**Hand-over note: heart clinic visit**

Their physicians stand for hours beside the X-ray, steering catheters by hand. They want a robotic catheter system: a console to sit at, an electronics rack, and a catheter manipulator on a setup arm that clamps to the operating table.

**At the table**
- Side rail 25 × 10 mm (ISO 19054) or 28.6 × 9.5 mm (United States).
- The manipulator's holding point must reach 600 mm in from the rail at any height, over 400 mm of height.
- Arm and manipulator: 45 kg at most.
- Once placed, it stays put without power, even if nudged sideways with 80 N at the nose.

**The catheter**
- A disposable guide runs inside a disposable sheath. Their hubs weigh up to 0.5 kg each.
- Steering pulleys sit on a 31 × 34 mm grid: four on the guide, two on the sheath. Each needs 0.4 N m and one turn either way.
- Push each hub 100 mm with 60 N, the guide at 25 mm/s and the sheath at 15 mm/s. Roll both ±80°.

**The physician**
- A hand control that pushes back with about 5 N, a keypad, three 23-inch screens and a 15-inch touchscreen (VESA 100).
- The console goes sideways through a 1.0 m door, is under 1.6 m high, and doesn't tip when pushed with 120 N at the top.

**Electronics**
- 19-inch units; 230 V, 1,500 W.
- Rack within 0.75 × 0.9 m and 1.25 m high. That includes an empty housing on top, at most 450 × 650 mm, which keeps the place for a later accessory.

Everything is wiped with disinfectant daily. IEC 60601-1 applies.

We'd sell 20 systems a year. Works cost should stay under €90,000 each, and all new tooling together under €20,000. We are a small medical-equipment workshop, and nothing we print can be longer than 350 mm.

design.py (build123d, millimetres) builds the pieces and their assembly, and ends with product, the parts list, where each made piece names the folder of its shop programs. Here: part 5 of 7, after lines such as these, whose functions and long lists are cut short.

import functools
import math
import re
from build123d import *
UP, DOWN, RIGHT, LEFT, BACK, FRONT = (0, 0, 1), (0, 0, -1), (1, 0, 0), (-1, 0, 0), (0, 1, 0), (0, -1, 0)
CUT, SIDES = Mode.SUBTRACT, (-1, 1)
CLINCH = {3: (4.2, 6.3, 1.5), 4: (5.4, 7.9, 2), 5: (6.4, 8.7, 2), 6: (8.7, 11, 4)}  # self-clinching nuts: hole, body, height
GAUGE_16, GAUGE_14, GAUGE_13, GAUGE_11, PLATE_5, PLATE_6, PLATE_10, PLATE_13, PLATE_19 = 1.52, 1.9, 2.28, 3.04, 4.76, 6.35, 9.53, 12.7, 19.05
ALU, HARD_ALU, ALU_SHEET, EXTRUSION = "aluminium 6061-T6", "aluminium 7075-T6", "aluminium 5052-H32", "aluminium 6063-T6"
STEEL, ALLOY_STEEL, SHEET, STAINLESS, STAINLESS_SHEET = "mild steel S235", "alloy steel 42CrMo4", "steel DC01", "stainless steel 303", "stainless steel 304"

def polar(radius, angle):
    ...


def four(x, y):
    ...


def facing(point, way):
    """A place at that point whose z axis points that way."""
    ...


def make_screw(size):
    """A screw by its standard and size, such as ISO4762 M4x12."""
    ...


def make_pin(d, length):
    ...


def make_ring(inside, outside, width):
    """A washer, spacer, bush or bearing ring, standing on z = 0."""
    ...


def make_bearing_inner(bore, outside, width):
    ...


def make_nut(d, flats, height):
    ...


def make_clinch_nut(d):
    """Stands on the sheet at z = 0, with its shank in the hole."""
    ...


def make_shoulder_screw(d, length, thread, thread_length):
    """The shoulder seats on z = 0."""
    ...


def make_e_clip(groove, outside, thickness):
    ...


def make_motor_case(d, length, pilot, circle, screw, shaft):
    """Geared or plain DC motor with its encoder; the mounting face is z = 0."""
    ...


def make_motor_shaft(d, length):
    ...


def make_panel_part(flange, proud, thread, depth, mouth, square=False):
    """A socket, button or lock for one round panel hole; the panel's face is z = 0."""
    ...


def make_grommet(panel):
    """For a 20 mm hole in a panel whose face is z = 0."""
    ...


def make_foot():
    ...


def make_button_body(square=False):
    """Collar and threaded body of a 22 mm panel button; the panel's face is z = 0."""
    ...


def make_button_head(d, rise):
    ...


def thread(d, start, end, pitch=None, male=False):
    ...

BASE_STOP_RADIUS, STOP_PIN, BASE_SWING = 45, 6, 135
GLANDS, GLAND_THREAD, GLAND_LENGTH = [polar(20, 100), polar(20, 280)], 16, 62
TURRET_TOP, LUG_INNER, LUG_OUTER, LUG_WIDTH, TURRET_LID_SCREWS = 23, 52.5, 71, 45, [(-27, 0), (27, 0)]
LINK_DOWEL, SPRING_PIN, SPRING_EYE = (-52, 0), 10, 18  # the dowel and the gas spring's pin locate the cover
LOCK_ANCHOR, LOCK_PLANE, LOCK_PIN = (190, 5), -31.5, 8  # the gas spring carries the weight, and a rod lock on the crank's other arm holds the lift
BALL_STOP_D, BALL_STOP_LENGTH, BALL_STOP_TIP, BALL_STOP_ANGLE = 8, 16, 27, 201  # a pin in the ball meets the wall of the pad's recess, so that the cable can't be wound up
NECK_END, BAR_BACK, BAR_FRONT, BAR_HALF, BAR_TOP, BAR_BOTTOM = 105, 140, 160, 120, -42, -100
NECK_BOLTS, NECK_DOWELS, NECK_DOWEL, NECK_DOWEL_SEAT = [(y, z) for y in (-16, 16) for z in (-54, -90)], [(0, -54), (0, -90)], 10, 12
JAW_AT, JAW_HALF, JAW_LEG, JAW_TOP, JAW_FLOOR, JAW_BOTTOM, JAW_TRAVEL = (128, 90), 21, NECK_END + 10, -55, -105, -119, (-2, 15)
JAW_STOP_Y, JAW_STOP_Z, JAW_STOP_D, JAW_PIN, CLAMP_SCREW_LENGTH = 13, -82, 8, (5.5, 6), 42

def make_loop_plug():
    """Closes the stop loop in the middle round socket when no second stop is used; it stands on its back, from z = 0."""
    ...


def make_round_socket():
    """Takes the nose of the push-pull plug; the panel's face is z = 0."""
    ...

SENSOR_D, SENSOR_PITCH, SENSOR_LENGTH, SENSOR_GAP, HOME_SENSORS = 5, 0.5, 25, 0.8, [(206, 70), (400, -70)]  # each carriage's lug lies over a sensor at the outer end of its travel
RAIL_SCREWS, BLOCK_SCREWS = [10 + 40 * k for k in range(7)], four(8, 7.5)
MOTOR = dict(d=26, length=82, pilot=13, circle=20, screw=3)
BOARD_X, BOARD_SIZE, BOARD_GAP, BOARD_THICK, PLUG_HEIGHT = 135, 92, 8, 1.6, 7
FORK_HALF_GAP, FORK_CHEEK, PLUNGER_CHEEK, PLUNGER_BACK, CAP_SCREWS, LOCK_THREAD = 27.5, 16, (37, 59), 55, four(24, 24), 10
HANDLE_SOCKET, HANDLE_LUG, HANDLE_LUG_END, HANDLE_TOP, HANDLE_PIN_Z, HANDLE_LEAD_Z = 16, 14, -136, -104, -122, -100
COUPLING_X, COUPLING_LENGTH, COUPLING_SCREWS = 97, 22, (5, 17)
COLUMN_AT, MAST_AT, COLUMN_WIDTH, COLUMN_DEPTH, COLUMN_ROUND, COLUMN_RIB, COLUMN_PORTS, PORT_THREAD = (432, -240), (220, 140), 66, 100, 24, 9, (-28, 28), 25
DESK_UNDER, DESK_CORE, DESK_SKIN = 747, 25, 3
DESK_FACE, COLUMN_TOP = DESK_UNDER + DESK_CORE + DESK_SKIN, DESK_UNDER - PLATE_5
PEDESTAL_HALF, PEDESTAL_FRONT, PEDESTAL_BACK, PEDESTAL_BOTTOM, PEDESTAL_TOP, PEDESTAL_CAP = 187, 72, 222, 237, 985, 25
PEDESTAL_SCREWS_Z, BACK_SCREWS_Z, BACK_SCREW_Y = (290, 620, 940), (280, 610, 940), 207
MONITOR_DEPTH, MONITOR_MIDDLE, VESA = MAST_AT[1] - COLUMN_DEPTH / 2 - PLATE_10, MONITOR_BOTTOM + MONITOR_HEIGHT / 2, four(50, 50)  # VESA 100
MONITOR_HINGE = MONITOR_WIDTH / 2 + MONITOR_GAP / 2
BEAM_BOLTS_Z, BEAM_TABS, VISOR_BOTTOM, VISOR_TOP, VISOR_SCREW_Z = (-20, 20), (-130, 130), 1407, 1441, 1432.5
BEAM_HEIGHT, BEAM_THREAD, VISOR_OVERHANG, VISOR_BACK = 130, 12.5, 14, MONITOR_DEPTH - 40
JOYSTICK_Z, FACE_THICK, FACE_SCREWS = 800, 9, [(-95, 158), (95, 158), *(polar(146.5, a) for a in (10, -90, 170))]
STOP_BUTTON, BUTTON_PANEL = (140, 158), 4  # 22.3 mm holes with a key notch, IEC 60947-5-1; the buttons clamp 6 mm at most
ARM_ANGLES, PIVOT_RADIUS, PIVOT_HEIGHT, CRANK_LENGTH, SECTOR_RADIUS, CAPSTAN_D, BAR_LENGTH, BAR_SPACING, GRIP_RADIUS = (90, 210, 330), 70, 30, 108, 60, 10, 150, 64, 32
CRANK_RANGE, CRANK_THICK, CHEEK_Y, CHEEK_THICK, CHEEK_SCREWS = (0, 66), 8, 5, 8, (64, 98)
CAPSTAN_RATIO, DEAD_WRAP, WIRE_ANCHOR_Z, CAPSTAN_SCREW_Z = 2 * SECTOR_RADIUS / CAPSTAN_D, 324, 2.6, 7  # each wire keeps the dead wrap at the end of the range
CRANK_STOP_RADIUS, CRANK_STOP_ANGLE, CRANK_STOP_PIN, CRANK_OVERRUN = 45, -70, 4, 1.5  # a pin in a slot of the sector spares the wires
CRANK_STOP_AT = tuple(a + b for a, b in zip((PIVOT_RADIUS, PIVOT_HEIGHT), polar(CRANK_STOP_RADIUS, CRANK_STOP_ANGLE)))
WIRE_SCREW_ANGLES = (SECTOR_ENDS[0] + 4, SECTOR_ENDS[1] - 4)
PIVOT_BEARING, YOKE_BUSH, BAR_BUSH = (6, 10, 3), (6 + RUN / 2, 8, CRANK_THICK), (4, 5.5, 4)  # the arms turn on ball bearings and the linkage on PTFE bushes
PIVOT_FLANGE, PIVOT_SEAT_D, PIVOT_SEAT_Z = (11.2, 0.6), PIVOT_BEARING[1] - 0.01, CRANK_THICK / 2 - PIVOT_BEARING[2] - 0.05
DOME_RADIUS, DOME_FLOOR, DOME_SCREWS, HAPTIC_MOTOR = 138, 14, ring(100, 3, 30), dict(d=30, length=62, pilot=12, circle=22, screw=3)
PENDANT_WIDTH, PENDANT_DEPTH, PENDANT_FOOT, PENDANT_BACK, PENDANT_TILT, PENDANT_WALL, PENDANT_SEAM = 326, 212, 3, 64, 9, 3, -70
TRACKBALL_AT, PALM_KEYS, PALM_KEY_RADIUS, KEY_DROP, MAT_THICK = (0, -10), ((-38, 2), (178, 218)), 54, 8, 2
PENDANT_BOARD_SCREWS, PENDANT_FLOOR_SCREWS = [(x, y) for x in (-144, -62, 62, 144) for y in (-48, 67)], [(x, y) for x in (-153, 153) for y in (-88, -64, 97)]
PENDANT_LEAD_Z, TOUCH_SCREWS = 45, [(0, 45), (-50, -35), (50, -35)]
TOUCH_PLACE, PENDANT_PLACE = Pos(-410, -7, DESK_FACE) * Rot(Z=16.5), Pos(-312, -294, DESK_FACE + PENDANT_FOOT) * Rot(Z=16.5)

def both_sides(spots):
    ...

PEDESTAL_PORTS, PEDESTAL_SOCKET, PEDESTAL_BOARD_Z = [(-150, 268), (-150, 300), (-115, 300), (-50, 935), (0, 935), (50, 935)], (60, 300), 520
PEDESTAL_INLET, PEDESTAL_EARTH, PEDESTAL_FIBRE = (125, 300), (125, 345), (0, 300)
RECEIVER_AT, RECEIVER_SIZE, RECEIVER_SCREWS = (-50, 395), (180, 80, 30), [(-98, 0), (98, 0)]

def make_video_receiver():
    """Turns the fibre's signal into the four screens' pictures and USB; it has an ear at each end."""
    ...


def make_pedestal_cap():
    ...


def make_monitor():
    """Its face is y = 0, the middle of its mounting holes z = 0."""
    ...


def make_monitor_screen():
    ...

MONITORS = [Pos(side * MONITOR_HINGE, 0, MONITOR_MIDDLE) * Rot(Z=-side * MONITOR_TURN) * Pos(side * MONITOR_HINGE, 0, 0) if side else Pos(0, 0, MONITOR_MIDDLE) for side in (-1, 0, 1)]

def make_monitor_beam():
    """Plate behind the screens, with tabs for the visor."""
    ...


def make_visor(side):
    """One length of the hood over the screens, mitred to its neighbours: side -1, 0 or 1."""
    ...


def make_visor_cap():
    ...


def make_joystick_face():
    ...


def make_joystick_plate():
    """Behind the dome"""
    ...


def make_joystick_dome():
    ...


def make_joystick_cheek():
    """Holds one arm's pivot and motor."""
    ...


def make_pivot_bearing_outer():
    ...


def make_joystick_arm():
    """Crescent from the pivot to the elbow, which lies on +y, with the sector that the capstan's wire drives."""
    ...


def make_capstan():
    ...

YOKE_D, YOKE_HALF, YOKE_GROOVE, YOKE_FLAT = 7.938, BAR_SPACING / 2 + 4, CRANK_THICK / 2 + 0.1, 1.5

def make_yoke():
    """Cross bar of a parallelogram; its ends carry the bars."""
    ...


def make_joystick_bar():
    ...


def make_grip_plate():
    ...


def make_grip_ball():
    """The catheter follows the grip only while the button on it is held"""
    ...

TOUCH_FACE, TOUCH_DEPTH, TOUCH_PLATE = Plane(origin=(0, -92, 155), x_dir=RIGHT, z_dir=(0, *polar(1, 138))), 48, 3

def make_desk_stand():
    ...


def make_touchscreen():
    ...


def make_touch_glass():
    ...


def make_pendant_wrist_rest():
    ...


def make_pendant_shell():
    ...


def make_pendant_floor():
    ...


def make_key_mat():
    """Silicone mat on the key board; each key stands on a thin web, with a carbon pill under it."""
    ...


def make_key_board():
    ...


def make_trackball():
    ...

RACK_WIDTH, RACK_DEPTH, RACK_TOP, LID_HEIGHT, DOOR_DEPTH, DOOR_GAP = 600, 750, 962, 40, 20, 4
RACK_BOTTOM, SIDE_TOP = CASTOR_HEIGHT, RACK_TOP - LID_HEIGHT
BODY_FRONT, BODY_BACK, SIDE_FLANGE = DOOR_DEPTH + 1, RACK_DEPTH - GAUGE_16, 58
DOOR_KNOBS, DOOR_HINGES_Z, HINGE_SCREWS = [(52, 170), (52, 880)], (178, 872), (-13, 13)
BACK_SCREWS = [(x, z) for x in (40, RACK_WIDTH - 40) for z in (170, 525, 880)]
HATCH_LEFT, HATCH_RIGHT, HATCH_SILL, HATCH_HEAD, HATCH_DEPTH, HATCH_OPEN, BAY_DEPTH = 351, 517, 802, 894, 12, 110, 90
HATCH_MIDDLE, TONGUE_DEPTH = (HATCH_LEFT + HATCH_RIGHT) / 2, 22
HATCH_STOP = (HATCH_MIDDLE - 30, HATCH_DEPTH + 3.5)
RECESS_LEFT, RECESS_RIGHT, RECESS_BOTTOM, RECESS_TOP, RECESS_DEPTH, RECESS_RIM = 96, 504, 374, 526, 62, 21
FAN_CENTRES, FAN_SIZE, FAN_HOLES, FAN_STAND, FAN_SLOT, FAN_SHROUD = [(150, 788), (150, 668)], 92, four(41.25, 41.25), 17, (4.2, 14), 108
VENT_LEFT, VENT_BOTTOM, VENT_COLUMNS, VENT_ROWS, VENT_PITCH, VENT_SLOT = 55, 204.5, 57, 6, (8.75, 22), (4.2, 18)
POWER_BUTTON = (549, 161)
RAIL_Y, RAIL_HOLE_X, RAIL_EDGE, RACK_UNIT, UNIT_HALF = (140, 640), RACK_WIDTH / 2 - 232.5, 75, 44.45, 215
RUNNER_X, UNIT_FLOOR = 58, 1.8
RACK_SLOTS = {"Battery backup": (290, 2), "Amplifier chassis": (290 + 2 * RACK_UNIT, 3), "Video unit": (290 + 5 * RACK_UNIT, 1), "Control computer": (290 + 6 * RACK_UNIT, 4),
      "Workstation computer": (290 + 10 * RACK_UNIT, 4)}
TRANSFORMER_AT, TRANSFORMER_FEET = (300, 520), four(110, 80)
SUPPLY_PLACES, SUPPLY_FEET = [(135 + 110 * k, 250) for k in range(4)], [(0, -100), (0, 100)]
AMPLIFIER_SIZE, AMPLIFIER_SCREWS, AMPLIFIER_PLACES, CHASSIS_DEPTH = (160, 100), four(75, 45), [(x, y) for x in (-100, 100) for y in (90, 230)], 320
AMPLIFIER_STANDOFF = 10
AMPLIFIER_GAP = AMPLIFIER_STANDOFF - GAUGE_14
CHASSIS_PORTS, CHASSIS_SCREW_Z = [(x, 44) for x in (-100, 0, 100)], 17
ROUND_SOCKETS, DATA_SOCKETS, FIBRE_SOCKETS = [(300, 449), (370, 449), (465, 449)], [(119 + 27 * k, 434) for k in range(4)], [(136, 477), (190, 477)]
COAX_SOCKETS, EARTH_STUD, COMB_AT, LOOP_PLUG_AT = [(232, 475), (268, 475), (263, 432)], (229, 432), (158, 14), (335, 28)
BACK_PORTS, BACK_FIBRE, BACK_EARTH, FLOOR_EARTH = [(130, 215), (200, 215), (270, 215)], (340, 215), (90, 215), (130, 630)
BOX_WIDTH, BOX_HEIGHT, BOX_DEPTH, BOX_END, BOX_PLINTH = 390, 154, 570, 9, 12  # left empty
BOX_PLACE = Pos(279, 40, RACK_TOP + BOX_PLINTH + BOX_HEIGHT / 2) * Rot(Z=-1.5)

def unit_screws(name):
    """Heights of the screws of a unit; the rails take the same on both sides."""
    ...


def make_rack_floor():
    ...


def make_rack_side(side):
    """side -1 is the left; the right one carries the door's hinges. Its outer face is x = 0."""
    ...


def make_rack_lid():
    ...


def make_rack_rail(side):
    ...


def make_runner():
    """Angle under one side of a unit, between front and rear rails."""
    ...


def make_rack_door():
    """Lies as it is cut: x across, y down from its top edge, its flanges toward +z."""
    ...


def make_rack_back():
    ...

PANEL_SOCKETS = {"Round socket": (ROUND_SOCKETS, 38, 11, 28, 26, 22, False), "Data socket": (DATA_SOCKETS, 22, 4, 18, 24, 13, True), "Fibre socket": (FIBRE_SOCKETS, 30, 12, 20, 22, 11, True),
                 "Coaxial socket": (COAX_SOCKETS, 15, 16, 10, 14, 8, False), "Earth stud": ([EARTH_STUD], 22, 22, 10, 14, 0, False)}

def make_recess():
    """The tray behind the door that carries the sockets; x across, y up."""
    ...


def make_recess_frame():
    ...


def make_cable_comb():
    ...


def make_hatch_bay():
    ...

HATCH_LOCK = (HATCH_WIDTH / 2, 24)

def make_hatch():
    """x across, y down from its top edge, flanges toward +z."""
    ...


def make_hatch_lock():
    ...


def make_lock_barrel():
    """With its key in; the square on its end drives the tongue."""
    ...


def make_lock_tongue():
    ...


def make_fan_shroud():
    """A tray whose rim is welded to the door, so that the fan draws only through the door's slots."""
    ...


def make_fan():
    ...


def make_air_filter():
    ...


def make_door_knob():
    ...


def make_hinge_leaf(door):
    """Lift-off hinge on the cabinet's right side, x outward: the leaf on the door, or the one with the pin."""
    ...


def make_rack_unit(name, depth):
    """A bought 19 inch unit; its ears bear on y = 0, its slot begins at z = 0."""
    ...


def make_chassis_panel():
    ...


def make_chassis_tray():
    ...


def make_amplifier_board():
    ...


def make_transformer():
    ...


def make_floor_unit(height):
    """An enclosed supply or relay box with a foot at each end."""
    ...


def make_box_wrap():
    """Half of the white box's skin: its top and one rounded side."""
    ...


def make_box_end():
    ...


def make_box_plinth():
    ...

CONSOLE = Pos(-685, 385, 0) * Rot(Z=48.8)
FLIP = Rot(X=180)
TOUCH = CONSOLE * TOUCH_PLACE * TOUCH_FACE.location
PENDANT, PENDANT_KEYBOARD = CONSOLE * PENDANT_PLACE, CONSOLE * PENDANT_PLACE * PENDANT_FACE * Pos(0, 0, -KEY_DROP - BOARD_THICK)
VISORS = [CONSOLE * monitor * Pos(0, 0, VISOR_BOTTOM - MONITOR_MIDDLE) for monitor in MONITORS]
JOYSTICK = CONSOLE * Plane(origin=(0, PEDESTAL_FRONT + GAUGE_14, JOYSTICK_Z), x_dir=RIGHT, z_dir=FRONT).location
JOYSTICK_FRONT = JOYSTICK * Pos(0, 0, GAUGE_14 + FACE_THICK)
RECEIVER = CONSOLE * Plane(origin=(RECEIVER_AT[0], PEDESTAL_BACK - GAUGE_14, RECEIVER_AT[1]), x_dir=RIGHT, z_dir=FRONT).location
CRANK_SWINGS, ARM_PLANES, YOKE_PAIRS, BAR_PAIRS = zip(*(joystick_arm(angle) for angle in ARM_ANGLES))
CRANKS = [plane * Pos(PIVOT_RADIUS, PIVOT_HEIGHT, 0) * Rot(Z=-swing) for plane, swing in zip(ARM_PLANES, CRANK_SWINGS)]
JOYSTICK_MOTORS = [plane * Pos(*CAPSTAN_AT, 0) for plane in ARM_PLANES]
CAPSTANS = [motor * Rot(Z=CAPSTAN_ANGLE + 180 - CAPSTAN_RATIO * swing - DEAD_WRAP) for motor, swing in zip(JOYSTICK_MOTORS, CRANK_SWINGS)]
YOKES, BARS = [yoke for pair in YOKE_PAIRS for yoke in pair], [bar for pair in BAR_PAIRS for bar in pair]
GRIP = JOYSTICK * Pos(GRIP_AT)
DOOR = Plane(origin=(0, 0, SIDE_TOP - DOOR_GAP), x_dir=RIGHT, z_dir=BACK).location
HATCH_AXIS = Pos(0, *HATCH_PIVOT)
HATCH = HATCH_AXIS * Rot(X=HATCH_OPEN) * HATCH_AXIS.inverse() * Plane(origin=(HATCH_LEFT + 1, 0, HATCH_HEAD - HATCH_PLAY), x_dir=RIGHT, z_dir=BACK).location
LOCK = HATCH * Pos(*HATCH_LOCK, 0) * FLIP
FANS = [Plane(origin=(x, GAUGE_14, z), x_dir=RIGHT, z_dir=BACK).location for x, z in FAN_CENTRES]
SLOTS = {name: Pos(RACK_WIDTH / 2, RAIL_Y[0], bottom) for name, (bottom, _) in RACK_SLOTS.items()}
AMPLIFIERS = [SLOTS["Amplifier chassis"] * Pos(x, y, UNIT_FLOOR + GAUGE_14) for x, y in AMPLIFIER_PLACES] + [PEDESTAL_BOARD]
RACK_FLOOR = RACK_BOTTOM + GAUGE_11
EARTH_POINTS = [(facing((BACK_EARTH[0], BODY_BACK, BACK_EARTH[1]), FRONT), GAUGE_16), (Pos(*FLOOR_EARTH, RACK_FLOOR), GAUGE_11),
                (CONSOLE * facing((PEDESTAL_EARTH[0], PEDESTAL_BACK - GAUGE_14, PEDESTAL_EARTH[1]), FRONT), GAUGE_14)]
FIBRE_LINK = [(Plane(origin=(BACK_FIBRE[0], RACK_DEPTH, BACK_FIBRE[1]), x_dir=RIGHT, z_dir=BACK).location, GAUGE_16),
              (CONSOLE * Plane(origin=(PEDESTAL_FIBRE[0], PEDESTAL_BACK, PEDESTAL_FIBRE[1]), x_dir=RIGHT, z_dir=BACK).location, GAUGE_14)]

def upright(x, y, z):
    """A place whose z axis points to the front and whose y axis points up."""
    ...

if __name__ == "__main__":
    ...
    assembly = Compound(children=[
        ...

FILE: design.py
        CONSOLE * facing((PEDESTAL_INLET[0], PEDESTAL_BACK, PEDESTAL_INLET[1]), BACK) * make_panel_part(38, 11, 28, 26, 22),  # Pedestal inlet-1
        *[CONSOLE * upright(x, PEDESTAL_BACK - GAUGE_14, z) * make_nut(28, 33, 4) for x, z in (PEDESTAL_SOCKET, PEDESTAL_INLET)],  # Pedestal socket nut
        *[place * make_panel_part(*PANEL_SOCKETS["Fibre socket"][1:]) for place, _ in FIBRE_LINK],  # Video socket
        *[place * Pos(0, 0, -sheet) * FLIP * make_nut(20, 24, 4) for place, sheet in FIBRE_LINK],  # Video socket nut
        RECEIVER * make_video_receiver(),  # Video receiver-1
        *[RECEIVER * Pos(x, y, 2) * make_screw("ISO4762 M4x6") for x, y in RECEIVER_SCREWS],  # Receiver screw
        *[RECEIVER * Pos(x, y, -GAUGE_14) * FLIP * make_clinch_nut(4) for x, y in RECEIVER_SCREWS],  # Receiver nut
        *[CONSOLE * facing((side * (PEDESTAL_HALF - 2 * GAUGE_14 - 0.1), BACK_SCREW_Y, z), (-side, 0, 0)) * make_clinch_nut(4) for side in SIDES for z in BACK_SCREWS_Z],  # Pedestal back nut
        CONSOLE * Pos(0, 0, PEDESTAL_TOP) * make_pedestal_cap(),  # Pedestal cap-1
        *[CONSOLE * facing((side * PEDESTAL_HALF, BACK_SCREW_Y, PEDESTAL_TOP - 8), (side, 0, 0)) * make_screw("TAPPING 4.2x13") for side in SIDES],  # Pedestal cap screw
        CONSOLE * make_monitor_beam(),  # Monitor beam-1
        *[CONSOLE * upright(side * MAST_AT[0], MONITOR_DEPTH, MONITOR_MIDDLE + z) * make_screw("ISO4762 M6x20") for side in SIDES for z in BEAM_BOLTS_Z],  # Beam screw
        *[CONSOLE * place * make_monitor() for place in MONITORS],  # Monitor
        *[CONSOLE * place * make_monitor_screen() for place in MONITORS],  # Monitor screen
        *[CONSOLE * place * facing((x, MONITOR_DEPTH + PLATE_10, z), BACK) * make_screw("ISO4762 M4x16") for place in MONITORS for x, z in VESA],  # Monitor screw
        VISORS[0] * make_visor(-1),  # Left visor-1
        VISORS[1] * make_visor(0),  # Middle visor-1
        VISORS[2] * make_visor(1),  # Right visor-1
        *[place * upright(x, MONITOR_DEPTH, VISOR_SCREW_Z - VISOR_BOTTOM) * make_ring(4.3, 10, MONITOR_DEPTH - VISOR_BACK) for place in VISORS for x in BEAM_TABS],  # Visor spacer
        *[place * facing((x, MONITOR_DEPTH + PLATE_10, VISOR_SCREW_Z - VISOR_BOTTOM), BACK) * make_screw("ISO4762 M4x55") for place in VISORS for x in BEAM_TABS],  # Visor screw
        *[VISORS[1 + side] * Plane.YZ.offset(side * (MONITOR_HINGE + VISOR_OVERHANG + 1.3)).location * make_visor_cap() for side in SIDES],  # Visor cap
        CONSOLE * TOUCH_PLACE * make_desk_stand(),  # Desk stand-1
        TOUCH * make_touchscreen(),  # Touchscreen-1
        TOUCH * make_touch_glass(),  # Touchscreen glass-1
        *[TOUCH * Pos(x, y, -TOUCH_DEPTH - TOUCH_PLATE) * FLIP * make_screw("ISO4762 M4x10") for x, y in VESA],  # Touchscreen screw
        *[CONSOLE * TOUCH_PLACE * Pos(x, y, DESK_UNDER - DESK_FACE) * FLIP * make_screw("ISO7380 M5x35") for x, y in TOUCH_SCREWS],  # Desk stand screw
        # Console: key pendant
        PENDANT * make_pendant_shell(),  # Pendant shell-1
        PENDANT * upright(0, PENDANT_DEPTH / 2, PENDANT_LEAD_Z) * make_ring(6, 9, PENDANT_WALL),  # Pendant lead bush-1
        PENDANT * make_pendant_wrist_rest(),  # Pendant wrist rest-1
        PENDANT * make_pendant_floor(),  # Pendant floor-1
        *[PENDANT * Pos(x, y, 0) * FLIP * make_screw("TAPPING 2.9x9.5") for x, y in PENDANT_FLOOR_SCREWS],  # Pendant floor screw
        *[PENDANT * Pos(x, y, 0) * make_foot() for x, y in four(135, 85)],  # Pendant foot
        PENDANT_KEYBOARD * Pos(0, 0, BOARD_THICK) * make_key_mat(),  # Key mat-1
        PENDANT_KEYBOARD * make_key_board(),  # Key board-1
        *[PENDANT_KEYBOARD * Pos(x, y, 0) * FLIP * make_screw("TAPPING 2.9x6.5") for x, y in PENDANT_BOARD_SCREWS],  # Key board screw
        PENDANT_KEYBOARD * Pos(*TRACKBALL_AT, BOARD_THICK) * make_trackball(),  # Trackball-1
        # Console: joystick with force feedback
        JOYSTICK * make_joystick_plate(),  # Joystick plate-1
        JOYSTICK * Pos(0, 0, GAUGE_14) * make_joystick_face(),  # Joystick face-1
        *[JOYSTICK * Pos(x, y, -GAUGE_11) * FLIP * make_screw("ISO4762 M3x10") for x, y in FACE_SCREWS],  # Face screw
        JOYSTICK * make_joystick_dome(),  # Joystick dome-1
        *[JOYSTICK * Pos(x, y, -GAUGE_11) * FLIP * make_screw("TAPPING 2.9x13") for x, y in DOME_SCREWS],  # Dome screw
        *[plane * make_joystick_cheek() for plane in ARM_PLANES],  # Joystick cheek
        *[plane * facing((x, -GAUGE_11, -19), FRONT) * make_screw("ISO4762 M4x12") for plane in ARM_PLANES for x in CHEEK_SCREWS],  # Cheek screw
        *[place * Pos(0, 0, -CHEEK_Y - CHEEK_THICK) * Rot(Z=90) * make_motor_case(**HAPTIC_MOTOR, shaft=4) for place in JOYSTICK_MOTORS],  # Joystick motor
        *[place * Pos(0, 0, -CHEEK_Y - CHEEK_THICK) * make_motor_shaft(4, 22.5) for place in CAPSTANS],  # Joystick motor shaft
        *[place * Pos(side * HAPTIC_MOTOR["circle"] / 2, 0, -CHEEK_Y - 3.5) * make_screw("ISO4762 M3x10") for place in JOYSTICK_MOTORS for side in SIDES],  # Joystick motor screw
        *[place * make_capstan() for place in CAPSTANS],  # Capstan
        *[place * facing((4.5, 0, CAPSTAN_SCREW_Z), RIGHT) * make_screw("ISO4026 M2.5x3") for place in CAPSTANS],  # Capstan set screw, thread lock
        *[place * make_joystick_arm() for place in CRANKS],  # Joystick arm
        *[place * Pos(*polar(SECTOR_RADIUS - 4, a), CRANK_THICK / 2) * make_screw("ISO7380 M3x6") for place in CRANKS for a in WIRE_SCREW_ANGLES],  # Wire screw, thread lock
        *[place * Pos(0, 0, -CHEEK_Y) * make_shoulder_screw(6, 10, 5, 7) for place in CRANKS],  # Arm pivot
        *[plane * Pos(*CRANK_STOP_AT, -CHEEK_Y - CHEEK_THICK) * make_pin(CRANK_STOP_PIN, 16) for plane in ARM_PLANES],  # Arm stop pin
        *[place * Pos(0, 0, z) * make_ring(6.1, 7.2, 1) for place in CRANKS for z in (-CHEEK_Y, CRANK_THICK / 2)],  # Pivot washer
        *[place * side * Pos(0, 0, PIVOT_SEAT_Z) * make_pivot_bearing_outer() for place in CRANKS for side in (FLIP, Location())],  # Pivot bearing outer
        *[place * side * Pos(0, 0, PIVOT_SEAT_Z) * make_bearing_inner(*PIVOT_BEARING) for place in CRANKS for side in (FLIP, Location())],  # Pivot bearing inner
        *[place * Pos(0, 0, -CRANK_THICK / 2) * make_ring(*YOKE_BUSH) for place in YOKES],  # Yoke bush
        *[place * Pos(x, 0, (PLATE_5 - BAR_BUSH[2]) / 2) * make_ring(*BAR_BUSH) for place in BARS for x in (0, BAR_LENGTH)],  # Bar bush
        *[place * make_yoke() for place in YOKES],  # Yoke
        *[place * Pos(0, 0, YOKE_GROOVE + 0.03) * make_e_clip(5, 11, 0.7) for place in YOKES],  # Yoke clip
        *[place * make_joystick_bar() for place in BARS],  # Joystick bar
        *[place * facing((YOKE_FLAT, 0, side * BAR_SPACING / 2), RIGHT) * make_shoulder_screw(4, 5, 3, 4) for place in YOKES for side in SIDES],  # Bar screw
        GRIP * make_grip_plate(),  # Grip plate-1
        GRIP * Pos(0, 0, 6) * make_grip_ball(),  # Grip ball-1
        GRIP * Pos(0, 0, -6) * FLIP * make_screw("ISO7380 M6x25"),  # Grip screw, thread lock-1
        JOYSTICK_FRONT * Pos(STOP_BUTTON) * make_button_body(),  # Stop button body-1
        JOYSTICK_FRONT * Pos(STOP_BUTTON) * make_button_head(40, 26),  # Stop button head-1
        JOYSTICK_FRONT * Pos(-STOP_BUTTON[0], STOP_BUTTON[1]) * make_button_body(),  # Enable button body-1
        JOYSTICK_FRONT * Pos(-STOP_BUTTON[0], STOP_BUTTON[1]) * make_button_head(22, 11),  # Enable button head-1
        *[place * FLIP * make_nut(22, 27, 4) for place in (*(JOYSTICK_FRONT * Pos(*spot, -BUTTON_PANEL) for spot in both_sides([STOP_BUTTON])), upright(POWER_BUTTON[0], GAUGE_14, POWER_BUTTON[1]))],  # Button nut
        # Rack: cabinet
        Pos(GAUGE_14, BODY_FRONT + GAUGE_14 + 4, RACK_BOTTOM) * make_rack_floor(),  # Rack floor-1
        Pos(0, 0, 0) * make_rack_side(-1),  # Left rack side-1
        Pos(RACK_WIDTH, 0, 0) * make_rack_side(1),  # Right rack side-1
        Pos(0, RACK_DEPTH, RACK_TOP) * FLIP * make_rack_lid(),  # Rack lid-1
        *[Pos(0, y, 0) * make_rack_rail(-1) for y in RAIL_Y],  # Left rack rail
        *[Pos(RACK_WIDTH, y, 0) * make_rack_rail(1) for y in RAIL_Y],  # Right rack rail
        *[Pos(RACK_WIDTH / 2, (sum(RAIL_Y) + GAUGE_13) / 2, bottom + UNIT_FLOOR) * Rot(Z=a) * upright(RUNNER_X - RACK_WIDTH / 2, 0, 0) * make_runner() for a in (0, 180) for bottom, _ in RACK_SLOTS.values()],  # Runner
        upright(0, RACK_DEPTH, 0) * make_rack_back(),  # Rack back-1
        *[facing((x, RACK_DEPTH, z), BACK) * make_screw("ISO7380 M4x6") for x, z in BACK_SCREWS],  # Rack back screw
        *[upright(x, BODY_BACK - GAUGE_14, z) * make_clinch_nut(4) for x, z in BACK_SCREWS],  # Rack back nut
        facing((BACK_PORTS[0][0], RACK_DEPTH, BACK_PORTS[0][1]), BACK) * make_panel_part(38, 11, 28, 26, 22),  # Mains inlet-1
        facing((BACK_PORTS[1][0], RACK_DEPTH, BACK_PORTS[1][1]), BACK) * make_round_socket(),  # Console socket-1
        facing((BACK_PORTS[2][0], RACK_DEPTH, BACK_PORTS[2][1]), BACK) * make_panel_part(38, 11, 28, 26, 22),  # Console outlet-1
        *[upright(x, BODY_BACK, z) * make_nut(28, 33, 4) for x, z in BACK_PORTS],  # Back socket nut
        *[place * Pos(0, 0, -sheet) * FLIP * make_screw("ISO7380 M4x12") for place, sheet in EARTH_POINTS],  # Earth screw
        *[place * make_nut(4, 7, 3.2) for place, _ in EARTH_POINTS],  # Earth nut
        # Rack: door
        DOOR * make_rack_door(),  # Rack door-1
        *[upright(x, 0, z) * make_door_knob() for x, z in DOOR_KNOBS],  # Door knob
        *[facing((x, BODY_FRONT + GAUGE_14, z), BACK) * make_clinch_nut(4) for x, z in DOOR_KNOBS],  # Door knob nut
        *[facing((x, GAUGE_14, z), BACK) * make_ring(4.3, 16, BODY_FRONT - GAUGE_14) for x, z in DOOR_KNOBS],  # Door spacer
        *[Pos(RACK_WIDTH, 0, z) * make_hinge_leaf(True) for z in DOOR_HINGES_Z],  # Door leaf
        *[Pos(RACK_WIDTH, 0, z) * make_hinge_leaf(False) for z in DOOR_HINGES_Z],  # Frame leaf
        *[facing((RACK_WIDTH + 4, y, z + dz), RIGHT) * make_screw("ISO7380 M4x8") for y in (12, BODY_FRONT + 13) for z in DOOR_HINGES_Z for dz in HINGE_SCREWS],  # Hinge screw
        *[facing((RACK_WIDTH - GAUGE_14, y, z + dz), LEFT) * make_clinch_nut(4) for y in (12, BODY_FRONT + 13) for z in DOOR_HINGES_Z for dz in HINGE_SCREWS],  # Hinge nut
        upright(RECESS_LEFT - GAUGE_16, RECESS_DEPTH + GAUGE_16, RECESS_BOTTOM - GAUGE_16) * make_recess(),  # Recess-1
        upright((RECESS_LEFT + RECESS_RIGHT) / 2, 0, (RECESS_BOTTOM + RECESS_TOP) / 2) * make_recess_frame(),  # Recess frame-1
        *[upright(x, RECESS_DEPTH, z) * make_round_socket() for x, z in ROUND_SOCKETS],  # Round socket
        *[facing((x, RECESS_DEPTH + GAUGE_16, z), BACK) * make_nut(28, 33, 4) for x, z in ROUND_SOCKETS],  # Round socket nut
        *[upright(x, RECESS_DEPTH, z) * make_panel_part(*PANEL_SOCKETS["Data socket"][1:]) for x, z in DATA_SOCKETS],  # Data socket
        *[upright(x, RECESS_DEPTH + GAUGE_16 + 4, z) * Rot(Z=30) * make_nut(18, 22, 4) for x, z in DATA_SOCKETS],  # Data socket nut
        *[upright(x, RECESS_DEPTH, z) * make_panel_part(*PANEL_SOCKETS["Fibre socket"][1:]) for x, z in FIBRE_SOCKETS],  # Fibre socket
        *[facing((x, RECESS_DEPTH + GAUGE_16, z), BACK) * make_nut(20, 24, 4) for x, z in FIBRE_SOCKETS],  # Fibre socket nut
        *[upright(x, RECESS_DEPTH, z) * make_panel_part(*PANEL_SOCKETS["Coaxial socket"][1:]) for x, z in COAX_SOCKETS],  # Coaxial socket
        upright(EARTH_STUD[0], RECESS_DEPTH, EARTH_STUD[1]) * make_panel_part(*PANEL_SOCKETS["Earth stud"][1:]),  # Earth stud-1
        *[facing((x, RECESS_DEPTH + GAUGE_16, z), BACK) * make_nut(10, 14, 4) for x, z in (*COAX_SOCKETS, EARTH_STUD)],  # Small socket nut
        Pos(*COMB_AT, RECESS_BOTTOM) * make_cable_comb(),  # Cable comb-1
        *[Pos(COMB_AT[0] + side * 44, COMB_AT[1], RECESS_BOTTOM - GAUGE_16) * FLIP * make_screw("TAPPING 2.9x9.5") for side in SIDES],  # Comb screw
        Pos(*LOOP_PLUG_AT, RECESS_BOTTOM) * make_loop_plug(),  # Loop plug-1
        Pos(0, 0, 0) * make_hatch_bay(),  # Hatch bay-1
        HATCH * make_hatch(),  # Hatch-1
        *[HATCH_AXIS * facing((x, 0, 0), way) * make_shoulder_screw(4, 3, 3, 6) for x, way in ((HATCH_LEFT, RIGHT), (HATCH_RIGHT, LEFT))],  # Hatch pivot
        *[HATCH_AXIS * facing((x, 0, 0), way) * make_nut(3, 5.5, 2.4) for x, way in ((HATCH_LEFT - GAUGE_14, LEFT), (HATCH_RIGHT + GAUGE_14, RIGHT))],  # Hatch pivot nut
        Pos(*HATCH_STOP, HATCH_HEAD) * FLIP * make_screw("ISO4762 M4x5"),  # Hatch stop-1
        Pos(*HATCH_STOP, HATCH_HEAD + GAUGE_14) * make_clinch_nut(4),  # Hatch stop nut-1
        LOCK * make_hatch_lock(),  # Hatch lock-1
        LOCK * make_lock_barrel(),  # Lock barrel-1
        HATCH * Pos(*HATCH_LOCK, GAUGE_16) * make_nut(16, 20, 4),  # Hatch lock nut-1
        LOCK * make_lock_tongue(),  # Lock tongue-1
        LOCK * Pos(0, 0, -TONGUE_DEPTH - 2) * FLIP * make_ring(4.3, 12, 1),  # Tongue washer-1
        LOCK * Pos(0, 0, -TONGUE_DEPTH - 3) * FLIP * make_screw("ISO7380 M4x8"),  # Tongue screw-1
        *[place * Pos(-FAN_SHROUD / 2, FAN_SHROUD / 2, FAN_STAND) * FLIP * make_fan_shroud() for place in FANS],  # Fan shroud
        *[place * Pos(0, 0, FAN_STAND) * make_fan() for place in FANS],  # Fan
        *[place * Pos(x, y, FAN_STAND + 25) * make_screw("ISO4762 M4x30") for place in FANS for x, y in FAN_HOLES],  # Fan screw
        *[place * Pos(x, y, FAN_STAND - GAUGE_14) * FLIP * make_clinch_nut(4) for place in FANS for x, y in FAN_HOLES],  # Fan nut
        upright(RACK_WIDTH / 2, GAUGE_14 + 8, VENT_BOTTOM + 2.5 * VENT_PITCH[1]) * make_air_filter(),  # Air filter-1
        upright(POWER_BUTTON[0], 0, POWER_BUTTON[1]) * make_button_body(True),  # Power button body-1
        upright(POWER_BUTTON[0], 0, POWER_BUTTON[1]) * make_button_head(22, 11),  # Power button head-1
        # Rack: what stands inside
        Pos(*TRANSFORMER_AT, RACK_FLOOR) * make_transformer(),  # Transformer-1
        *[Pos(TRANSFORMER_AT[0] + x, TRANSFORMER_AT[1] + y, RACK_FLOOR + 3) * make_screw("ISO4762 M6x10") for x, y in TRANSFORMER_FEET],  # Transformer screw
        *[Pos(TRANSFORMER_AT[0] + x, TRANSFORMER_AT[1] + y, RACK_BOTTOM) * FLIP * make_clinch_nut(6) for x, y in TRANSFORMER_FEET],  # Transformer nut
        Pos(*SUPPLY_PLACES[0], RACK_FLOOR) * make_floor_unit(50),  # Motor supply-1
        Pos(*SUPPLY_PLACES[1], RACK_FLOOR) * make_floor_unit(90),  # Safety relay-1
        Pos(*SUPPLY_PLACES[2], RACK_FLOOR) * make_floor_unit(90),  # Fuse box-1
        Pos(*SUPPLY_PLACES[3], RACK_FLOOR) * make_floor_unit(50),  # Brake supply-1
        *[Pos(a + x, b + y, RACK_FLOOR + 2) * make_screw("ISO4762 M4x8") for a, b in SUPPLY_PLACES for x, y in SUPPLY_FEET],  # Supply screw
        *[Pos(a + x, b + y, RACK_BOTTOM) * FLIP * make_clinch_nut(4) for a, b in SUPPLY_PLACES for x, y in SUPPLY_FEET],  # Supply nut
        SLOTS["Battery backup"] * make_rack_unit("Battery backup", 480),  # Battery backup-1
        SLOTS["Video unit"] * make_rack_unit("Video unit", 300),  # Video unit-1
        SLOTS["Control computer"] * make_rack_unit("Control computer", 480),  # Control computer-1
        SLOTS["Workstation computer"] * make_rack_unit("Workstation computer", 480),  # Workstation computer-1
        *[upright(x, RAIL_Y[0] - 3, z) * make_screw("ISO7380 M5x10") for name in RACK_SLOTS if name != "Amplifier chassis" for z in unit_screws(name) for x in (RAIL_HOLE_X, RACK_WIDTH - RAIL_HOLE_X)],  # Unit screw
        *[facing((x, RAIL_Y[0] + GAUGE_13, z), BACK) * make_clinch_nut(5) for x in (RAIL_HOLE_X, RACK_WIDTH - RAIL_HOLE_X) for name in RACK_SLOTS for z in unit_screws(name)],  # Rail nut
        SLOTS["Amplifier chassis"] * make_chassis_panel(),  # Chassis panel-1
        SLOTS["Amplifier chassis"] * Pos(-UNIT_HALF, 0, UNIT_FLOOR) * make_chassis_tray(),  # Chassis tray-1
        *[SLOTS["Amplifier chassis"] * upright(side * 150, -GAUGE_11, CHASSIS_SCREW_Z) * make_screw("ISO7380 M4x8") for side in SIDES],  # Chassis screw
        *[SLOTS["Amplifier chassis"] * facing((side * 150, GAUGE_14, CHASSIS_SCREW_Z), BACK) * make_clinch_nut(4) for side in SIDES],  # Chassis nut
        *[upright(x, RAIL_Y[0] - GAUGE_11, z) * make_screw("ISO7380 M5x10") for z in unit_screws("Amplifier chassis") for x in (RAIL_HOLE_X, RACK_WIDTH - RAIL_HOLE_X)],  # Chassis panel screw
        *[SLOTS["Amplifier chassis"] * upright(x, -GAUGE_11, z) * make_grommet(GAUGE_11) for x, z in CHASSIS_PORTS],  # Chassis grommet
        *[place * Pos(0, 0, AMPLIFIER_GAP) * make_amplifier_board() for place in AMPLIFIERS],  # Amplifier board

        *[place * Pos(x, y, -GAUGE_14) * make_ring(3, CLINCH[3][0], AMPLIFIER_STANDOFF) for place in AMPLIFIERS for x, y in AMPLIFIER_SCREWS],  # Amplifier standoff
        *[place * Pos(x, y, AMPLIFIER_GAP + BOARD_THICK) * make_screw("ISO7380 M3x6") for place in AMPLIFIERS for x, y in AMPLIFIER_SCREWS],  # Amplifier screw
        # White box on the rack's lid
        *[BOX_PLACE * Pos(0, BOX_DEPTH / 2, 0) * Rot(Y=a) * make_box_wrap() for a in (0, 180)],  # Box wrap
        *[BOX_PLACE * place * make_box_end() for place in (upright(0, 0, 0) * Rot(Y=180), upright(0, BOX_DEPTH, 0))],  # Box end
        BOX_PLACE * Pos(0, 0, -BOX_HEIGHT / 2 - BOX_PLINTH) * make_box_plinth(),  # Box plinth-1
    ])

    WHITE, WHITE_PLASTIC, PALE, SILVER, DARK, RACK_GREY = "#f3efe6 paint", "#f3efe6 plastic", "#dcd6cc paint", "#d0d0d2 paint", "#504c4a paint", "#a29d90 paint"
    BASE_BRAKE_NAME = "spring-applied friction brake with flat gear stage, 100 x 60, 24 V 25 W, 200 N m"
    JOINT_BRAKE_NAME = "spring-applied friction brake with flat gear stage, 82 x 40, 24 V 18 W, 100 N m"
    JOINT_BEARING_NAME = "angular contact ball bearing 7205 B, 25 x 52 x 15, sealed"
    GAS_SPRING_NAME = "gas spring 10/28 with eyes and fill valve, 70 stroke, 1200 N"
    LIFT_LOCK_NAME = "wrap-spring rod lock 9.5 with eyes, 70 stroke, holds 4400 N, with release solenoid 24 V 8 W"
    RAIL_NAME, LEAD_SCREW_NAME = "profile rail and carriages miniature 9, long, 260 long, 2.55 kN", "lead screw Tr8 x 2, 307 long, with machined ends and flanged nut"
    ROLL_MOTOR_NAME = "DC servo gear motor 26 mm, 24 V 20 W, planetary 231:1, 2 N m, with encoder and power-off brake"
    INSERTION_MOTOR_NAME = "DC servo gear motor 26 mm, 24 V 20 W, planetary 5:1, 0.1 N m, with encoder"
    WIRE_MOTOR_NAME = "DC servo gear motor 26 mm, 24 V 20 W, planetary 28:1, 0.5 N m, with encoder"
    DITHER_MOTOR_NAME = "DC servo gear motor 16 mm, 24 V 3 W, planetary 19:1, 0.04 N m, with encoder"
    HAPTIC_MOTOR_NAME = "coreless DC servo motor 30 mm, 24 V 40 W, 0.06 N m, with encoder"
    CASTOR_NAME, BRAKE_CASTOR_NAME = "hospital castor 100 mm with M12 stem, 80 kg", "hospital castor 100 mm with M12 stem and brake pedal, 80 kg"
    MONITOR_NAME, TOUCH_NAME = "medical monitor 23 inch, 230 V 60 W, VESA 100", "touchscreen 15 inch, 230 V 30 W, VESA 100"
    STOP_NAME, ENABLE_NAME, POWER_NAME = "emergency stop 22 mm, 40 mm head, twist release, 2 NC", "lit push button 22 mm, 24 V, 1 NO", "lit latching mains switch 22 mm, 250 V 16 A"

    def made(folder, material, finish, threads=()):
        return {"folder": folder, "material": material, "finish": finish} | ({"threads": threads} if threads else {})

    def unit(name, material, finish, grams, threads=()):
        return {"bought": name, "material": material, "finish": finish, "grams": grams} | ({"threads": threads} if threads else {})

    def gear_motor(name, size, grams):
        return unit(name, "steel", "blackened steel", grams, [thread(size["screw"], (0, s * size["circle"] / 2, 0), (0, s * size["circle"] / 2, -2 * size["screw"])) for s in SIDES])

    def shoulder(d, length, size, thread_length):
        return unit(f"shoulder screw {d} x {length}, M{size} x {thread_length}, 12.9, with thread lock", "steel", "steel", round(0.0062 * d * d * (length + 2.5 * d), 1),
              [thread(size, (0, 0, 0), (0, 0, -thread_length), male=True)])

    def spring_pin(length, d=6):
        return unit(f"spring pin ISO 8752 {d} x {length}", "spring steel", "stainless steel", round(0.0039 * d * d * length, 1))

    def dowel(d, length):
        return unit(f"hardened dowel pin ISO 8734 {d} x {length}", "bearing steel", "ground steel", round(0.0061 * d * d * length, 1))

    def standoff(stud):
        return unit(f"hexagon standoff M3 x {BOARD_GAP} with a {stud} mm stud", "brass", "nickel", 1.5,
              [thread(3, (0, 0, 0), (0, 0, -stud), male=True), thread(3, (0, 0, BOARD_GAP), (0, 0, BOARD_GAP - 6))])

    def panel_part(name, d, depth, finish):
        return unit(name, "PA6" if "plastic" in finish else "brass", finish, round(0.003 * d * d * depth), [thread(d, (0, 0, 0), (0, 0, -depth), 1, True)])

    def panel_nut(d, pitch):
        return unit(f"panel nut M{d} x {pitch}", "brass", "nickel", round(0.25 * d), [thread(d, (0, 0, 0), (0, 0, 4), pitch)])

    def button(name):
        return unit(name, "PA6", "black plastic", 30, [thread(22, (0, 0, 0), (0, 0, -20), 1.5, True)])

    def grommet(panel):
        return unit(f"rubber grommet for a 20 mm hole, 20 x 15, {panel} mm panel", "rubber", "black rubber", 2) | {"flexible": True}

    def numbered(name, count):
        return [f"{name} {k + 1}" for k in range(count)]

    def each(bodies, count):
        return [body for body in bodies for _ in range(count)]

    LEAD_BODIES, WIRE_CARRIERS, WIRES = ["guide screw", "sheath screw"], 4 * ["guide"] + 2 * ["sheath"], numbered("guide wire", 4) + numbered("sheath wire", 2)
    YOKE_BODIES = [f"{end} yoke {k}" for k in (1, 2, 3) for end in ("elbow", "grip")]
    parts = {  # what each piece is, and the body of each of its copies
        "Base housing": (made("base_housing", ALU, WHITE), ["frame"]),
        "Base sleeve": (made("base_sleeve", ALU, WHITE), ["frame"]),
        "Base cap": (made("base_cap", ALU, WHITE), ["frame"]),
        "Sleeve screw": ({"bought": "ISO10642 M3x10"}, 6 * ["frame"]),
        "Cable gland": (unit("cable gland M16 x 1.5 with ribbed bend guard", "PA6", "#8c8a86 plastic", 12, [thread(GLAND_THREAD, (0, 0, 0), (0, 0, -8), 1.5, True)]), 2 * ["frame"]),
        "Base bearing outer": (unit("angular contact ball bearing 7207 B, 35 x 72 x 17, sealed", "bearing steel", "ground steel", 185), 2 * ["frame"]),
        "Base bearing inner": (unit("angular contact ball bearing 7207 B, 35 x 72 x 17, sealed", "bearing steel", "ground steel", 95), 2 * ["arch"]),
        "Outer spacer": (made("outer_spacer", ALU, "aluminium"), ["frame"]),
        "Inner spacer": (made("inner_spacer", ALU, "aluminium"), ["arch"]),
        "Base shaft": (made("base_shaft", STAINLESS, "stainless steel"), ["arch"]),
        "Base stop pin": (dowel(STOP_PIN, 16), ["arch"]),
        "Base brake": (unit(BASE_BRAKE_NAME, "steel", "blackened steel", 2100), ["frame"]),
        "Base brake hub": (unit(BASE_BRAKE_NAME, "steel", "steel", 450), ["arch"]),
        "Base brake screw": ({"bought": "ISO4762 M6x70"}, 4 * ["frame"]),
        "Base key": (unit("parallel key 8 x 8 x 40", "steel", "steel", 19), ["arch"]),
        "Base washer": (unit("shaft end washer 10.5 x 32 x 5", "steel", "zinc steel", 28), ["arch"]),
        "Base shaft screw, thread lock": ({"bought": "ISO4762 M10x25"}, ["arch"]),
        "Clamp neck": (made("clamp_neck", ALU, WHITE), ["frame"]),
        "Clamp bar": (made("clamp_bar", ALU, PALE, [thread(10, (JAW_AT[0], side * JAW_AT[1], BAR_BOTTOM), (JAW_AT[0], side * JAW_AT[1], BAR_BOTTOM + 26)) for side in SIDES]), ["frame"]),
        "Neck screw": ({"bought": "ISO4762 M8x85"}, 4 * ["frame"]),
        "Neck dowel": (dowel(NECK_DOWEL, 2 * NECK_DOWEL_SEAT), 4 * ["frame"]),
        "Clamp jaw": (made("clamp_jaw", HARD_ALU, "black anodised aluminium"), numbered("jaw", 2)),
        "Jaw pin": (spring_pin(40, 3), numbered("jaw", 2)),
        "Clamp screw": (made("clamp_screw", STAINLESS, "stainless steel", [thread(10, (0, 0, JAW_PIN[1] + 1.6), (0, 0, CLAMP_SCREW_LENGTH), male=True)]), numbered("clamp screw", 2)),
        "Jaw stop": (shoulder(JAW_STOP_D, 12, 6, 9), 2 * ["frame"]),
        "Arch flange": (made("arch_flange", ALU, WHITE), ["arch"]),
        "Flange screw": ({"bought": "ISO4762 M8x16"}, 4 * ["arch"]),
        "Arch": (made("arch", ALU, WHITE), ["arch"]),
        "Arch pin": (spring_pin(70), 2 * ["arch"]),
        "Cable clip": (made("cable_clip", "PA12", WHITE_PLASTIC), 2 * ["arch"]),
        "Elbow housing": (made("elbow_housing", ALU, WHITE), ["arch"]),
        "Wrist housing": (made("wrist_housing", ALU, WHITE), ["wrist"]),
        "Joint bearing outer": (unit(JOINT_BEARING_NAME, "bearing steel", "ground steel", 85), 2 * ["arch"] + 2 * ["wrist"]),
        "Joint bearing inner": (unit(JOINT_BEARING_NAME, "bearing steel", "ground steel", 45), 2 * ["turret"] + 2 * ["hand"]),
        "Joint shaft": (made("joint_shaft", STAINLESS, "stainless steel"), ["turret", "hand"]),
        "Turret dowel": (dowel(6, 16), ["turret"]),
        "Wrist dowel": (dowel(6, 28), ["hand"]),
        "Joint brake": (unit(JOINT_BRAKE_NAME, "steel", "blackened steel", 1000), ["arch", "wrist"]),
        "Joint brake hub": (unit(JOINT_BRAKE_NAME, "steel", "steel", 150), ["turret", "hand"]),
        "Joint brake screw": ({"bought": "ISO4762 M5x50"}, 4 * ["arch"] + 4 * ["wrist"]),
        "Joint key": (unit("parallel key 6 x 6 x 30", "steel", "steel", 8), ["turret", "hand"]),
        "Joint washer": (unit("shaft end washer 8.4 x 26 x 4", "steel", "zinc steel", 15), ["turret", "hand"]),
        "Joint shaft screw, thread lock": ({"bought": "ISO4762 M8x20"}, ["turret", "hand"]),
        "Joint cap": (made("joint_cap", ALU, WHITE), ["arch", "wrist"]),
        "Joint cap screw": ({"bought": "ISO4762 M3x10"}, 3 * ["arch"] + 3 * ["wrist"]),
        "Joint stop pin": (dowel(STOP_PIN, 12), ["turret", "hand"]),
        "Brake lead bush": (unit("rubber cable bush 4 x 7 x 7", "rubber", "#8a8882 rubber", 0.3), ["arch", "wrist"]),
        "Turret": (made("turret", ALU, WHITE), ["turret"]),
        "Turret screw": ({"bought": "ISO4762 M5x20"}, 4 * ["turret"]),
        "Turret lid": (made("turret_lid", ALU_SHEET, WHITE), ["turret"]),
        "Turret lid screw": ({"bought": "ISO7380 M3x6"}, 2 * ["turret"]),
        "Link": (made("link", ALU, WHITE), ["link"]),
        "Link cover": (made("link_cover", ALU, WHITE), ["link"]),
        "Link grommet": (unit("rubber cable bush 9 x 14 x 7", "rubber", "#8a8882 rubber", 1), 2 * ["link"]),
        "Link screw": ({"bought": "ISO4762 M4x12"}, 6 * ["link"]),
        "Pivot bush": (unit("flanged steel-backed PTFE bush 25 x 28 x 11.5, flange 35", "steel", "steel", 14), 4 * ["link"]),
        "Elbow stub": (made("elbow_stub", STAINLESS, "stainless steel"), ["turret"]),
        "Wrist stub": (made("wrist_stub", STAINLESS, "stainless steel"), ["wrist"]),
        "Stub pin": (spring_pin(LUG_WIDTH), ["turret", "wrist"]),
        "Elbow crank": (made("elbow_crank", HARD_ALU, "aluminium"), ["turret"]),
        "Wrist crank": (made("wrist_crank", HARD_ALU, "aluminium"), ["wrist"]),
        "Crank pin": (spring_pin(36), ["turret", "wrist"]),
        "Levelling pin": (dowel(6, 16), ["turret", "wrist"]),
        "Levelling rod": (made("levelling_rod", STAINLESS_SHEET, "stainless steel"), ["levelling rod"]),
        "Levelling washer": (unit("thrust washer 6.2 x 12 x 1", "PTFE", "white plastic", 0.2), ["turret", "wrist"]),
        "Gas spring tube": (unit(GAS_SPRING_NAME, "steel", "black paint", 380), ["spring tube"]),
        "Gas spring rod": (unit(GAS_SPRING_NAME, "steel", "chrome", 110), ["spring rod"]),
        "Anchor pin": (dowel(SPRING_PIN, 35), ["link"]),
        "Anchor spacer": (unit("aluminium spacer 10.3 x 16 x 9", "aluminium", "aluminium", 3), ["link"]),
        "Cover dowel": ({"bought": "ISO2338 5x12"}, ["link"]),
        "Lift lock tube": (unit(LIFT_LOCK_NAME, "steel", "zinc steel", 270), ["lock tube"]),
        "Lift lock rod": (unit(LIFT_LOCK_NAME, "steel", "ground steel", 80), ["lock rod"]),
        "Lock pin": (dowel(LOCK_PIN, 36), ["link"]),
        "Lock spacer": (unit("aluminium spacer 8.3 x 12 x 15", "aluminium", "aluminium", 2.4), ["link"]),
        "Eye screw": (shoulder(SPRING_PIN, 6.5, 8, 8), 2 * ["turret"]),
        "Wrist disc": (made("wrist_disc", ALU, WHITE), ["hand"]),
        "Wrist arm": (made("wrist_arm", ALU, WHITE), ["hand"]),
        "Wrist arm screw": ({"bought": "ISO4762 M5x50"}, 4 * ["hand"]),
        "Ball stud": (made("ball_stud", STAINLESS, "stainless steel"), ["hand"]),
        "Ball stop pin": (dowel(BALL_STOP_D, BALL_STOP_LENGTH), ["hand"]),
        "Neck buffer": ({"bought": "ORING 22x5", "finish": "#d8b820 rubber"}, ["hand"]),
        "Mount": (made("mount", ALU, WHITE), ["mount"]),
        "Ball pad": (made("ball_pad", "brass C360", "brass"), ["mount"]),
        "Pad screw": ({"bought": "ISO4762 M4x16"}, 2 * ["mount"]),
        "Ball plunger": (made("ball_plunger", "brass C360", "brass"), ["mount"]),
        "Disc spring": (unit("disc spring DIN 2093 A 31.5 x 16.3 x 1.75, 2.45 free, 3300 N as fitted", "spring steel", "blackened steel", 7.8), 2 * ["mount"]),
        "Lock cap": (made("lock_cap", STEEL, WHITE, [thread(LOCK_THREAD, (0, 0, 0), (0, 0, -PLATE_13))]), ["mount"]),
        "Lock cap screw": ({"bought": "ISO4762 M6x25"}, 4 * ["mount"]),
        "Pad pin": ({"bought": "ISO2338 5x20"}, 4 * ["mount"]),
        "Lock lever": (unit("adjustable clamping lever 80 with stud M10 x 20", "zinc", "#27408c paint", 130, [thread(LOCK_THREAD, (0, 0, 0), (0, 0, -20), male=True)]), ["ball lock"]),
        "Handle": (made("handle", ALLOY_STEEL, WHITE), ["mount"]),
        "Handle pin": (spring_pin(2 * HANDLE_LUG, 5), ["mount"]),
        "Release grip": (unit("hand grip with three-position enabling switch, 2 channels, 24 V 1 A, for a 16 mm tube", "TPE", "#27408c plastic", 70), ["mount"]),
        "Trunnion": (made("trunnion", STAINLESS, "stainless steel"), ["mount"]),
        "Trunnion screw": ({"bought": "ISO4762 M4x14"}, 4 * ["mount"]),
        "Roll bearing outer": (unit(JOINT_BEARING_NAME, "bearing steel", "ground steel", 85), 2 * ["manipulator"]),
        "Roll bearing inner": (unit(JOINT_BEARING_NAME, "bearing steel", "ground steel", 45), 2 * ["mount"]),
        "Roll wheel": (made("roll_wheel", "steel C45", "blackened steel"), ["mount"]),
        "Roll stop pin": (dowel(STOP_PIN, 24), ["mount"]),
        "Roll lock nut": (unit("bearing lock nut M20 x 1 with locking insert", "steel", "steel", 20, [thread(20, (0, 0, 0), (0, 0, 7), 1)]), ["mount"]),
        "Roll housing": (made("roll_housing", ALU, "aluminium"), ["manipulator"]),
        "Bearing retainer": (made("bearing_retainer", STAINLESS_SHEET, "stainless steel"), ["manipulator"]),
        "Retainer screw": ({"bought": "ISO7380 M3x8"}, 4 * ["manipulator"]),
        "Roll motor plate": (made("roll_motor_plate", ALU, "aluminium"), ["manipulator"]),
        "Roll motor": (gear_motor(ROLL_MOTOR_NAME, MOTOR, 250), ["manipulator"]),
        "Roll motor shaft": (unit(ROLL_MOTOR_NAME, "steel", "steel", 8), ["roll rotor"]),
        "Roll motor screw": ({"bought": "ISO4762 M3x10"}, 2 * ["manipulator"]),
        "Roll pinion": (made("roll_pinion", "steel C45", "blackened steel"), ["roll rotor"]),
        "Pinion set screw, thread lock": ({"bought": "ISO4026 M4x4"}, ["roll rotor"]),
        "Frame": (made("frame", ALU, "aluminium"), ["manipulator"]),
        "Frame dowel": (dowel(4, 20), ["manipulator"]),
        "Diamond pin": (unit("diamond locating pin 4 x 20, hardened, with press-fit shank", "steel", "ground steel", 1.6), ["manipulator"]),
        "Home sensor": (unit("inductive sensor M5 x 0.5, 25 long, 1.5 mm range, 24 V NPN", "stainless steel", "stainless steel", 3, [thread(SENSOR_D, (0, 0, 0), (0, 0, -SENSOR_LENGTH), SENSOR_PITCH, True)]), 3 * ["manipulator"]),
        "Sensor nut": (unit("lock nut M5 x 0.5", "stainless steel", "stainless steel", 0.4, [thread(SENSOR_D, (0, 0, 0), (0, 0, 2.5), SENSOR_PITCH)]), 3 * ["manipulator"]),
        "Frame screw": ({"bought": "ISO4762 M5x60"}, 4 * ["manipulator"]),
        "Guide rail": (unit(RAIL_NAME, "bearing steel", "ground steel", 99), 2 * ["manipulator"]),
        "Rail block": (unit(RAIL_NAME, "bearing steel", "ground steel", 26, [thread(3, (x, y, 10), (x, y, 6.8)) for x, y in BLOCK_SCREWS]), 2 * ["guide", "sheath"]),
        "Rail screw": ({"bought": "ISO4762 M3x8"}, 14 * ["manipulator"]),
        "Drive block": (made("drive_block", ALU, "aluminium"), 2 * ["manipulator"]),
        "End block": (made("end_block", ALU, "aluminium"), 2 * ["manipulator"]),
        "Block screw": ({"bought": "ISO4762 M3x14"}, 8 * ["manipulator"]),
        "Screw bearing outer": ({"bought": "BEARING 686"}, 4 * ["manipulator"]),
        "Screw bearing inner": ({"bought": "BEARING 686"}, 2 * ["guide screw"] + 2 * ["sheath screw"]),
        "Lead screw": (unit(LEAD_SCREW_NAME, "stainless steel", "stainless steel", 105), LEAD_BODIES),
        "Lead nut": (unit(LEAD_SCREW_NAME, "bronze", "brass", 12), ["guide", "sheath"]),
        "Nut screw": ({"bought": "ISO4762 M3x12"}, 2 * ["guide"] + 2 * ["sheath"]),
        "Insertion motor": (gear_motor(INSERTION_MOTOR_NAME, MOTOR, 230), 2 * ["manipulator"]),
        "Insertion motor shaft": (unit(INSERTION_MOTOR_NAME, "steel", "steel", 2.6), LEAD_BODIES),
        "Insertion motor screw": ({"bought": "ISO4762 M3x10"}, 4 * ["manipulator"]),
        "Coupling": (unit("beam coupling 13 x 22, bores 4 and 6, 0.5 N m", "aluminium", "aluminium", 6, [thread(3, (6.5, 0, z), (2, 0, z)) for z in COUPLING_SCREWS]), LEAD_BODIES),
        "Coupling screw, thread lock": ({"bought": "ISO4026 M3x4"}, 2 * ["guide screw"] + 2 * ["sheath screw"]),
        "Guide carriage": (made("guide_carriage", ALU, "black anodised aluminium"), ["guide"]),
        "Sheath carriage": (made("sheath_carriage", ALU, "black anodised aluminium"), ["sheath"]),
        "Carriage screw": ({"bought": "ISO4762 M3x12"}, 8 * ["guide"] + 8 * ["sheath"]),
        "Wire motor": (gear_motor(WIRE_MOTOR_NAME, MOTOR, 240), WIRE_CARRIERS),
        "Wire motor shaft": (unit(WIRE_MOTOR_NAME, "steel", "steel", 2.3), WIRES),
        "Wire motor screw": ({"bought": "ISO4762 M3x30"}, each(WIRE_CARRIERS, 2)),
        "Socket": (made("socket", STAINLESS, "stainless steel"), WIRES),
        "Socket set screw, thread lock": ({"bought": "ISO4026 M3x4"}, WIRES),
        "Socket bearing outer": ({"bought": "BEARING 686"}, each(WIRE_CARRIERS, 2)),
        "Socket bearing inner": ({"bought": "BEARING 686"}, each(WIRES, 2)),
        "Guide plate": (made("guide_plate", STAINLESS, "polished stainless steel"), ["guide"]),
        "Sheath plate": (made("sheath_plate", STAINLESS, "polished stainless steel"), ["sheath"]),
        "Plate screw": ({"bought": "ISO10642 M3x8"}, 4 * ["guide"] + 4 * ["sheath"]),
        "Carriage buffer": (unit("rubber buffer 10 x 6.5 with stud M3 x 6", "rubber", "black rubber", 1.2, [thread(3, (0, 0, 0), (0, 0, -6), male=True)]), ["sheath"]),
        "Cable post": (made("cable_post", "PA12", "black plastic"), ["guide", "sheath"]),
        "Post screw": ({"bought": "ISO4762 M3x10"}, 2 * ["guide"] + 2 * ["sheath"]),
        "Flat clip": (made("flat_clip", "PA12", "black plastic"), 2 * ["manipulator"]),
